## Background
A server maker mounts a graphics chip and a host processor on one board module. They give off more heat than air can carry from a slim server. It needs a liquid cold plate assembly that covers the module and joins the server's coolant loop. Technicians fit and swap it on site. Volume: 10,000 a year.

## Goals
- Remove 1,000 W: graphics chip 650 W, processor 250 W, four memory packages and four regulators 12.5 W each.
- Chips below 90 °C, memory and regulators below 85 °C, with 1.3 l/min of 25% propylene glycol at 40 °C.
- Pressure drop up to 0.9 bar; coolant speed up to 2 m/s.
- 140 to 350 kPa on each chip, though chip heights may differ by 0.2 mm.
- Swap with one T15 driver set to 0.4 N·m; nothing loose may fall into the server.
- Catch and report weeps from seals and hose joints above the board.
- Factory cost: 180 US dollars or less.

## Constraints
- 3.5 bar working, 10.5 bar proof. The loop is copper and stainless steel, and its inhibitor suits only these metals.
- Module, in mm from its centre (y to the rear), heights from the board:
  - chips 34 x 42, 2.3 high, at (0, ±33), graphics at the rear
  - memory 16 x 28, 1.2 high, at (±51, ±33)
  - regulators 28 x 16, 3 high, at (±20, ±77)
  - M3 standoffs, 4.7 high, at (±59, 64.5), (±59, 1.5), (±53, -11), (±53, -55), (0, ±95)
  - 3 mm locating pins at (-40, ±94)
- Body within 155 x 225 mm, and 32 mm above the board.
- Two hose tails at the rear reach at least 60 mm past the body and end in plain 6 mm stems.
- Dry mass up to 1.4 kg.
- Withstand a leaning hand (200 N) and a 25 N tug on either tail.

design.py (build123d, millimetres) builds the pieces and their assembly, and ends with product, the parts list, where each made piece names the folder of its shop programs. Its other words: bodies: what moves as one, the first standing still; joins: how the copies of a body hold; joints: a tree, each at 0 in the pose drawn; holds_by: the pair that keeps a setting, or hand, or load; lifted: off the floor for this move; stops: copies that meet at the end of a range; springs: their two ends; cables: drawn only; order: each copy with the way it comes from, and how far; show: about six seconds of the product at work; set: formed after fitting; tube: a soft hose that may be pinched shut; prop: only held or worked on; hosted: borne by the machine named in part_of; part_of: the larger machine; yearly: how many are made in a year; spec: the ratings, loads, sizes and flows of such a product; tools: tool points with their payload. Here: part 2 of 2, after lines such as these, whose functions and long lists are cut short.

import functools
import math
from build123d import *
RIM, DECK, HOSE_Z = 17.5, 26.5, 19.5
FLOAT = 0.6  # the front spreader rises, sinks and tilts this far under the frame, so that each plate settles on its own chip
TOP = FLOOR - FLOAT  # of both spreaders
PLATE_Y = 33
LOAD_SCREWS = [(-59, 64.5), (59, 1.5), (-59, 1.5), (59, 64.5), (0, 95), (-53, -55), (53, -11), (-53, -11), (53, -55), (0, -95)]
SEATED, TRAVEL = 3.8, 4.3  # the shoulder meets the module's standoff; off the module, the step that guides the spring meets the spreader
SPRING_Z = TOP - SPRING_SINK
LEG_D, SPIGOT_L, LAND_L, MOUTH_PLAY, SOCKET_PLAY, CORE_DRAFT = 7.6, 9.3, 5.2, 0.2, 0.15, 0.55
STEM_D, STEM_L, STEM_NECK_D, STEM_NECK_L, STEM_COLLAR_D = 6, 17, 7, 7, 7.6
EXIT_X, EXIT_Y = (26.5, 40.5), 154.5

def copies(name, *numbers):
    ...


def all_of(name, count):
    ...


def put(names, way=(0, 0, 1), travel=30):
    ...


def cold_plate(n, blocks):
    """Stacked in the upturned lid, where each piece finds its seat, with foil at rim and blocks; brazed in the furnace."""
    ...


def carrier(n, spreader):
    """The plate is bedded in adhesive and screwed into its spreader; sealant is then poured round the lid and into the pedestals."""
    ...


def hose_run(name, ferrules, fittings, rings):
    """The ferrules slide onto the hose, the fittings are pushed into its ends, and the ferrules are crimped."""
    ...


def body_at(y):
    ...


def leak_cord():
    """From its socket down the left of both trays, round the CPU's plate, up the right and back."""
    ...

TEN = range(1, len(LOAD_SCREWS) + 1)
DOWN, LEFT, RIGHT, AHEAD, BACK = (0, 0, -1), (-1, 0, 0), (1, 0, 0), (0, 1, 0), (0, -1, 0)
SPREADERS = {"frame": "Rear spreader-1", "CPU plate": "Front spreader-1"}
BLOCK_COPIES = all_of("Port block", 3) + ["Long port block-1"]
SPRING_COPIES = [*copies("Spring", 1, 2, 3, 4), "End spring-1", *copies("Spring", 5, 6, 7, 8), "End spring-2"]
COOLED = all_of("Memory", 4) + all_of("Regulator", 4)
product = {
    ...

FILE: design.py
    "joints": [
        {"name": "float", "type": "slide", "on": "frame", "moves": "CPU plate", "at": [0, -PLATE_Y, TOP], "axis": [0, 0, 1], "range": [-FLOAT, FLOAT], "holds_by": "load", "lifted": True},
        *[{"name": f"screw {n}", "type": "slide", "on": body_at(y), "moves": f"screw {n}", "at": [x, y, DECK], "axis": DOWN, "range": [0, TRAVEL]} for n, (x, y) in zip(TEN, LOAD_SCREWS)]],

    "stops": [{"joint": "float", "at": -FLOAT, "between": ["Float screw-1", "Frame-1"]}, {"joint": "float", "at": FLOAT, "between": ["Front spreader-1", "Frame-1"]},
              *[{"joint": f"screw {n}", "at": at, "between": [f"{piece}-{n}", SPREADERS[body_at(y)]]} for n, (x, y) in zip(TEN, LOAD_SCREWS) for at, piece in ((0, "Clip"), (TRAVEL, "Load screw"))]],
    "springs": [{"copy": SPRING_COPIES[n - 1], "from": [body_at(y), [x, y, SPRING_Z]], "to": [f"screw {n}", [x, y, DECK]]} for n, (x, y) in zip(TEN, LOAD_SCREWS)],
    "cables": [leak_cord()],
    "order": [
        cold_plate(1, BLOCK_COPIES[::2]), cold_plate(2, BLOCK_COPIES[1::2]), carrier(1, "Rear spreader"), carrier(2, "Front spreader"),
        hose_run("Bridge hose", (2, 1), copies("Elbow", 2, 1), put(copies("O-ring", 1, 2), RIGHT, 5)),
        hose_run("Supply hose", (3, 5), ["Elbow-3", "Hose stem-1"], put(["O-ring-3"], LEFT, 5)),
        hose_run("Return hose", (4, 6), ["Elbow-4", "Hose stem-2"], put(["O-ring-4"], LEFT, 5)),
        {"put": ["@Rear spreader"]}, put(["@Front spreader"], BACK), put(["Leak cord socket-1"]),  # side by side, on a fixture that copies the module
        put(["@Bridge hose"], LEFT, 40), *[{"put": [f"@{run} hose"], "path": [[SPIGOT_L + 1, 0, 0], [0, 0, 30]]} for run in ("Supply", "Return")], put(all_of("Pin", 8)),
        put(["Frame-1"]), put(all_of("Frame screw", 3)), put(all_of("Float screw", 4)), put(SPRING_COPIES), put(copies("Load screw", *TEN)),
        # Each screw is held down against its spring while its clip goes on
        put(copies("Clip", 1, 3, 6), LEFT, 7), put(copies("Clip", 2, 4, 9), RIGHT, 7), put(copies("Clip", 5, 7, 8), AHEAD, 7), put(["Clip-10"], BACK, 7),
        put(all_of("Gap pad", 8), DOWN), put(all_of("Film", 2), DOWN), put(["GPU-1", "CPU-1", *COOLED], DOWN)],  # the server's builder lowers it onto the module
    "show": [*[{"move": {f"screw {n}": SEATED}, "seconds": 0.45} for n in TEN], {"move": {f"screw {n}": 0 for n in TEN}, "seconds": 1.5}],
    "spec": {
        "watts": 1000, "grams": 1270, "mates": [["Load screw-1", "M3"]],  # 650 W and 250 W come from the chips, 100 W through the pads
        "loop": {"of": "PG25", "lpm": 1.3, "bar": 3.5, "inlet": 40, "drop_bar": 0.75},
        "flows": [{"of": "PG25", "bar": 3.5, "lpm": 1.3, "bore": 4.3, "in": [EXIT_X[0], EXIT_Y + STEM_L - 2, HOSE_Z], "out": [EXIT_X[1], EXIT_Y + STEM_L - 2, HOSE_Z]}],
        "loads": [{"on": "Frame-1", "newtons": 200, "way": DOWN, "at": [0, PLATE_Y, DECK]}],  # a hand that leans on the deck
        "swap": {"pull": [0, 0, 1], "grip": "Frame-1", "tools": True, "undo": copies("Load screw", *TEN)},
    },
}
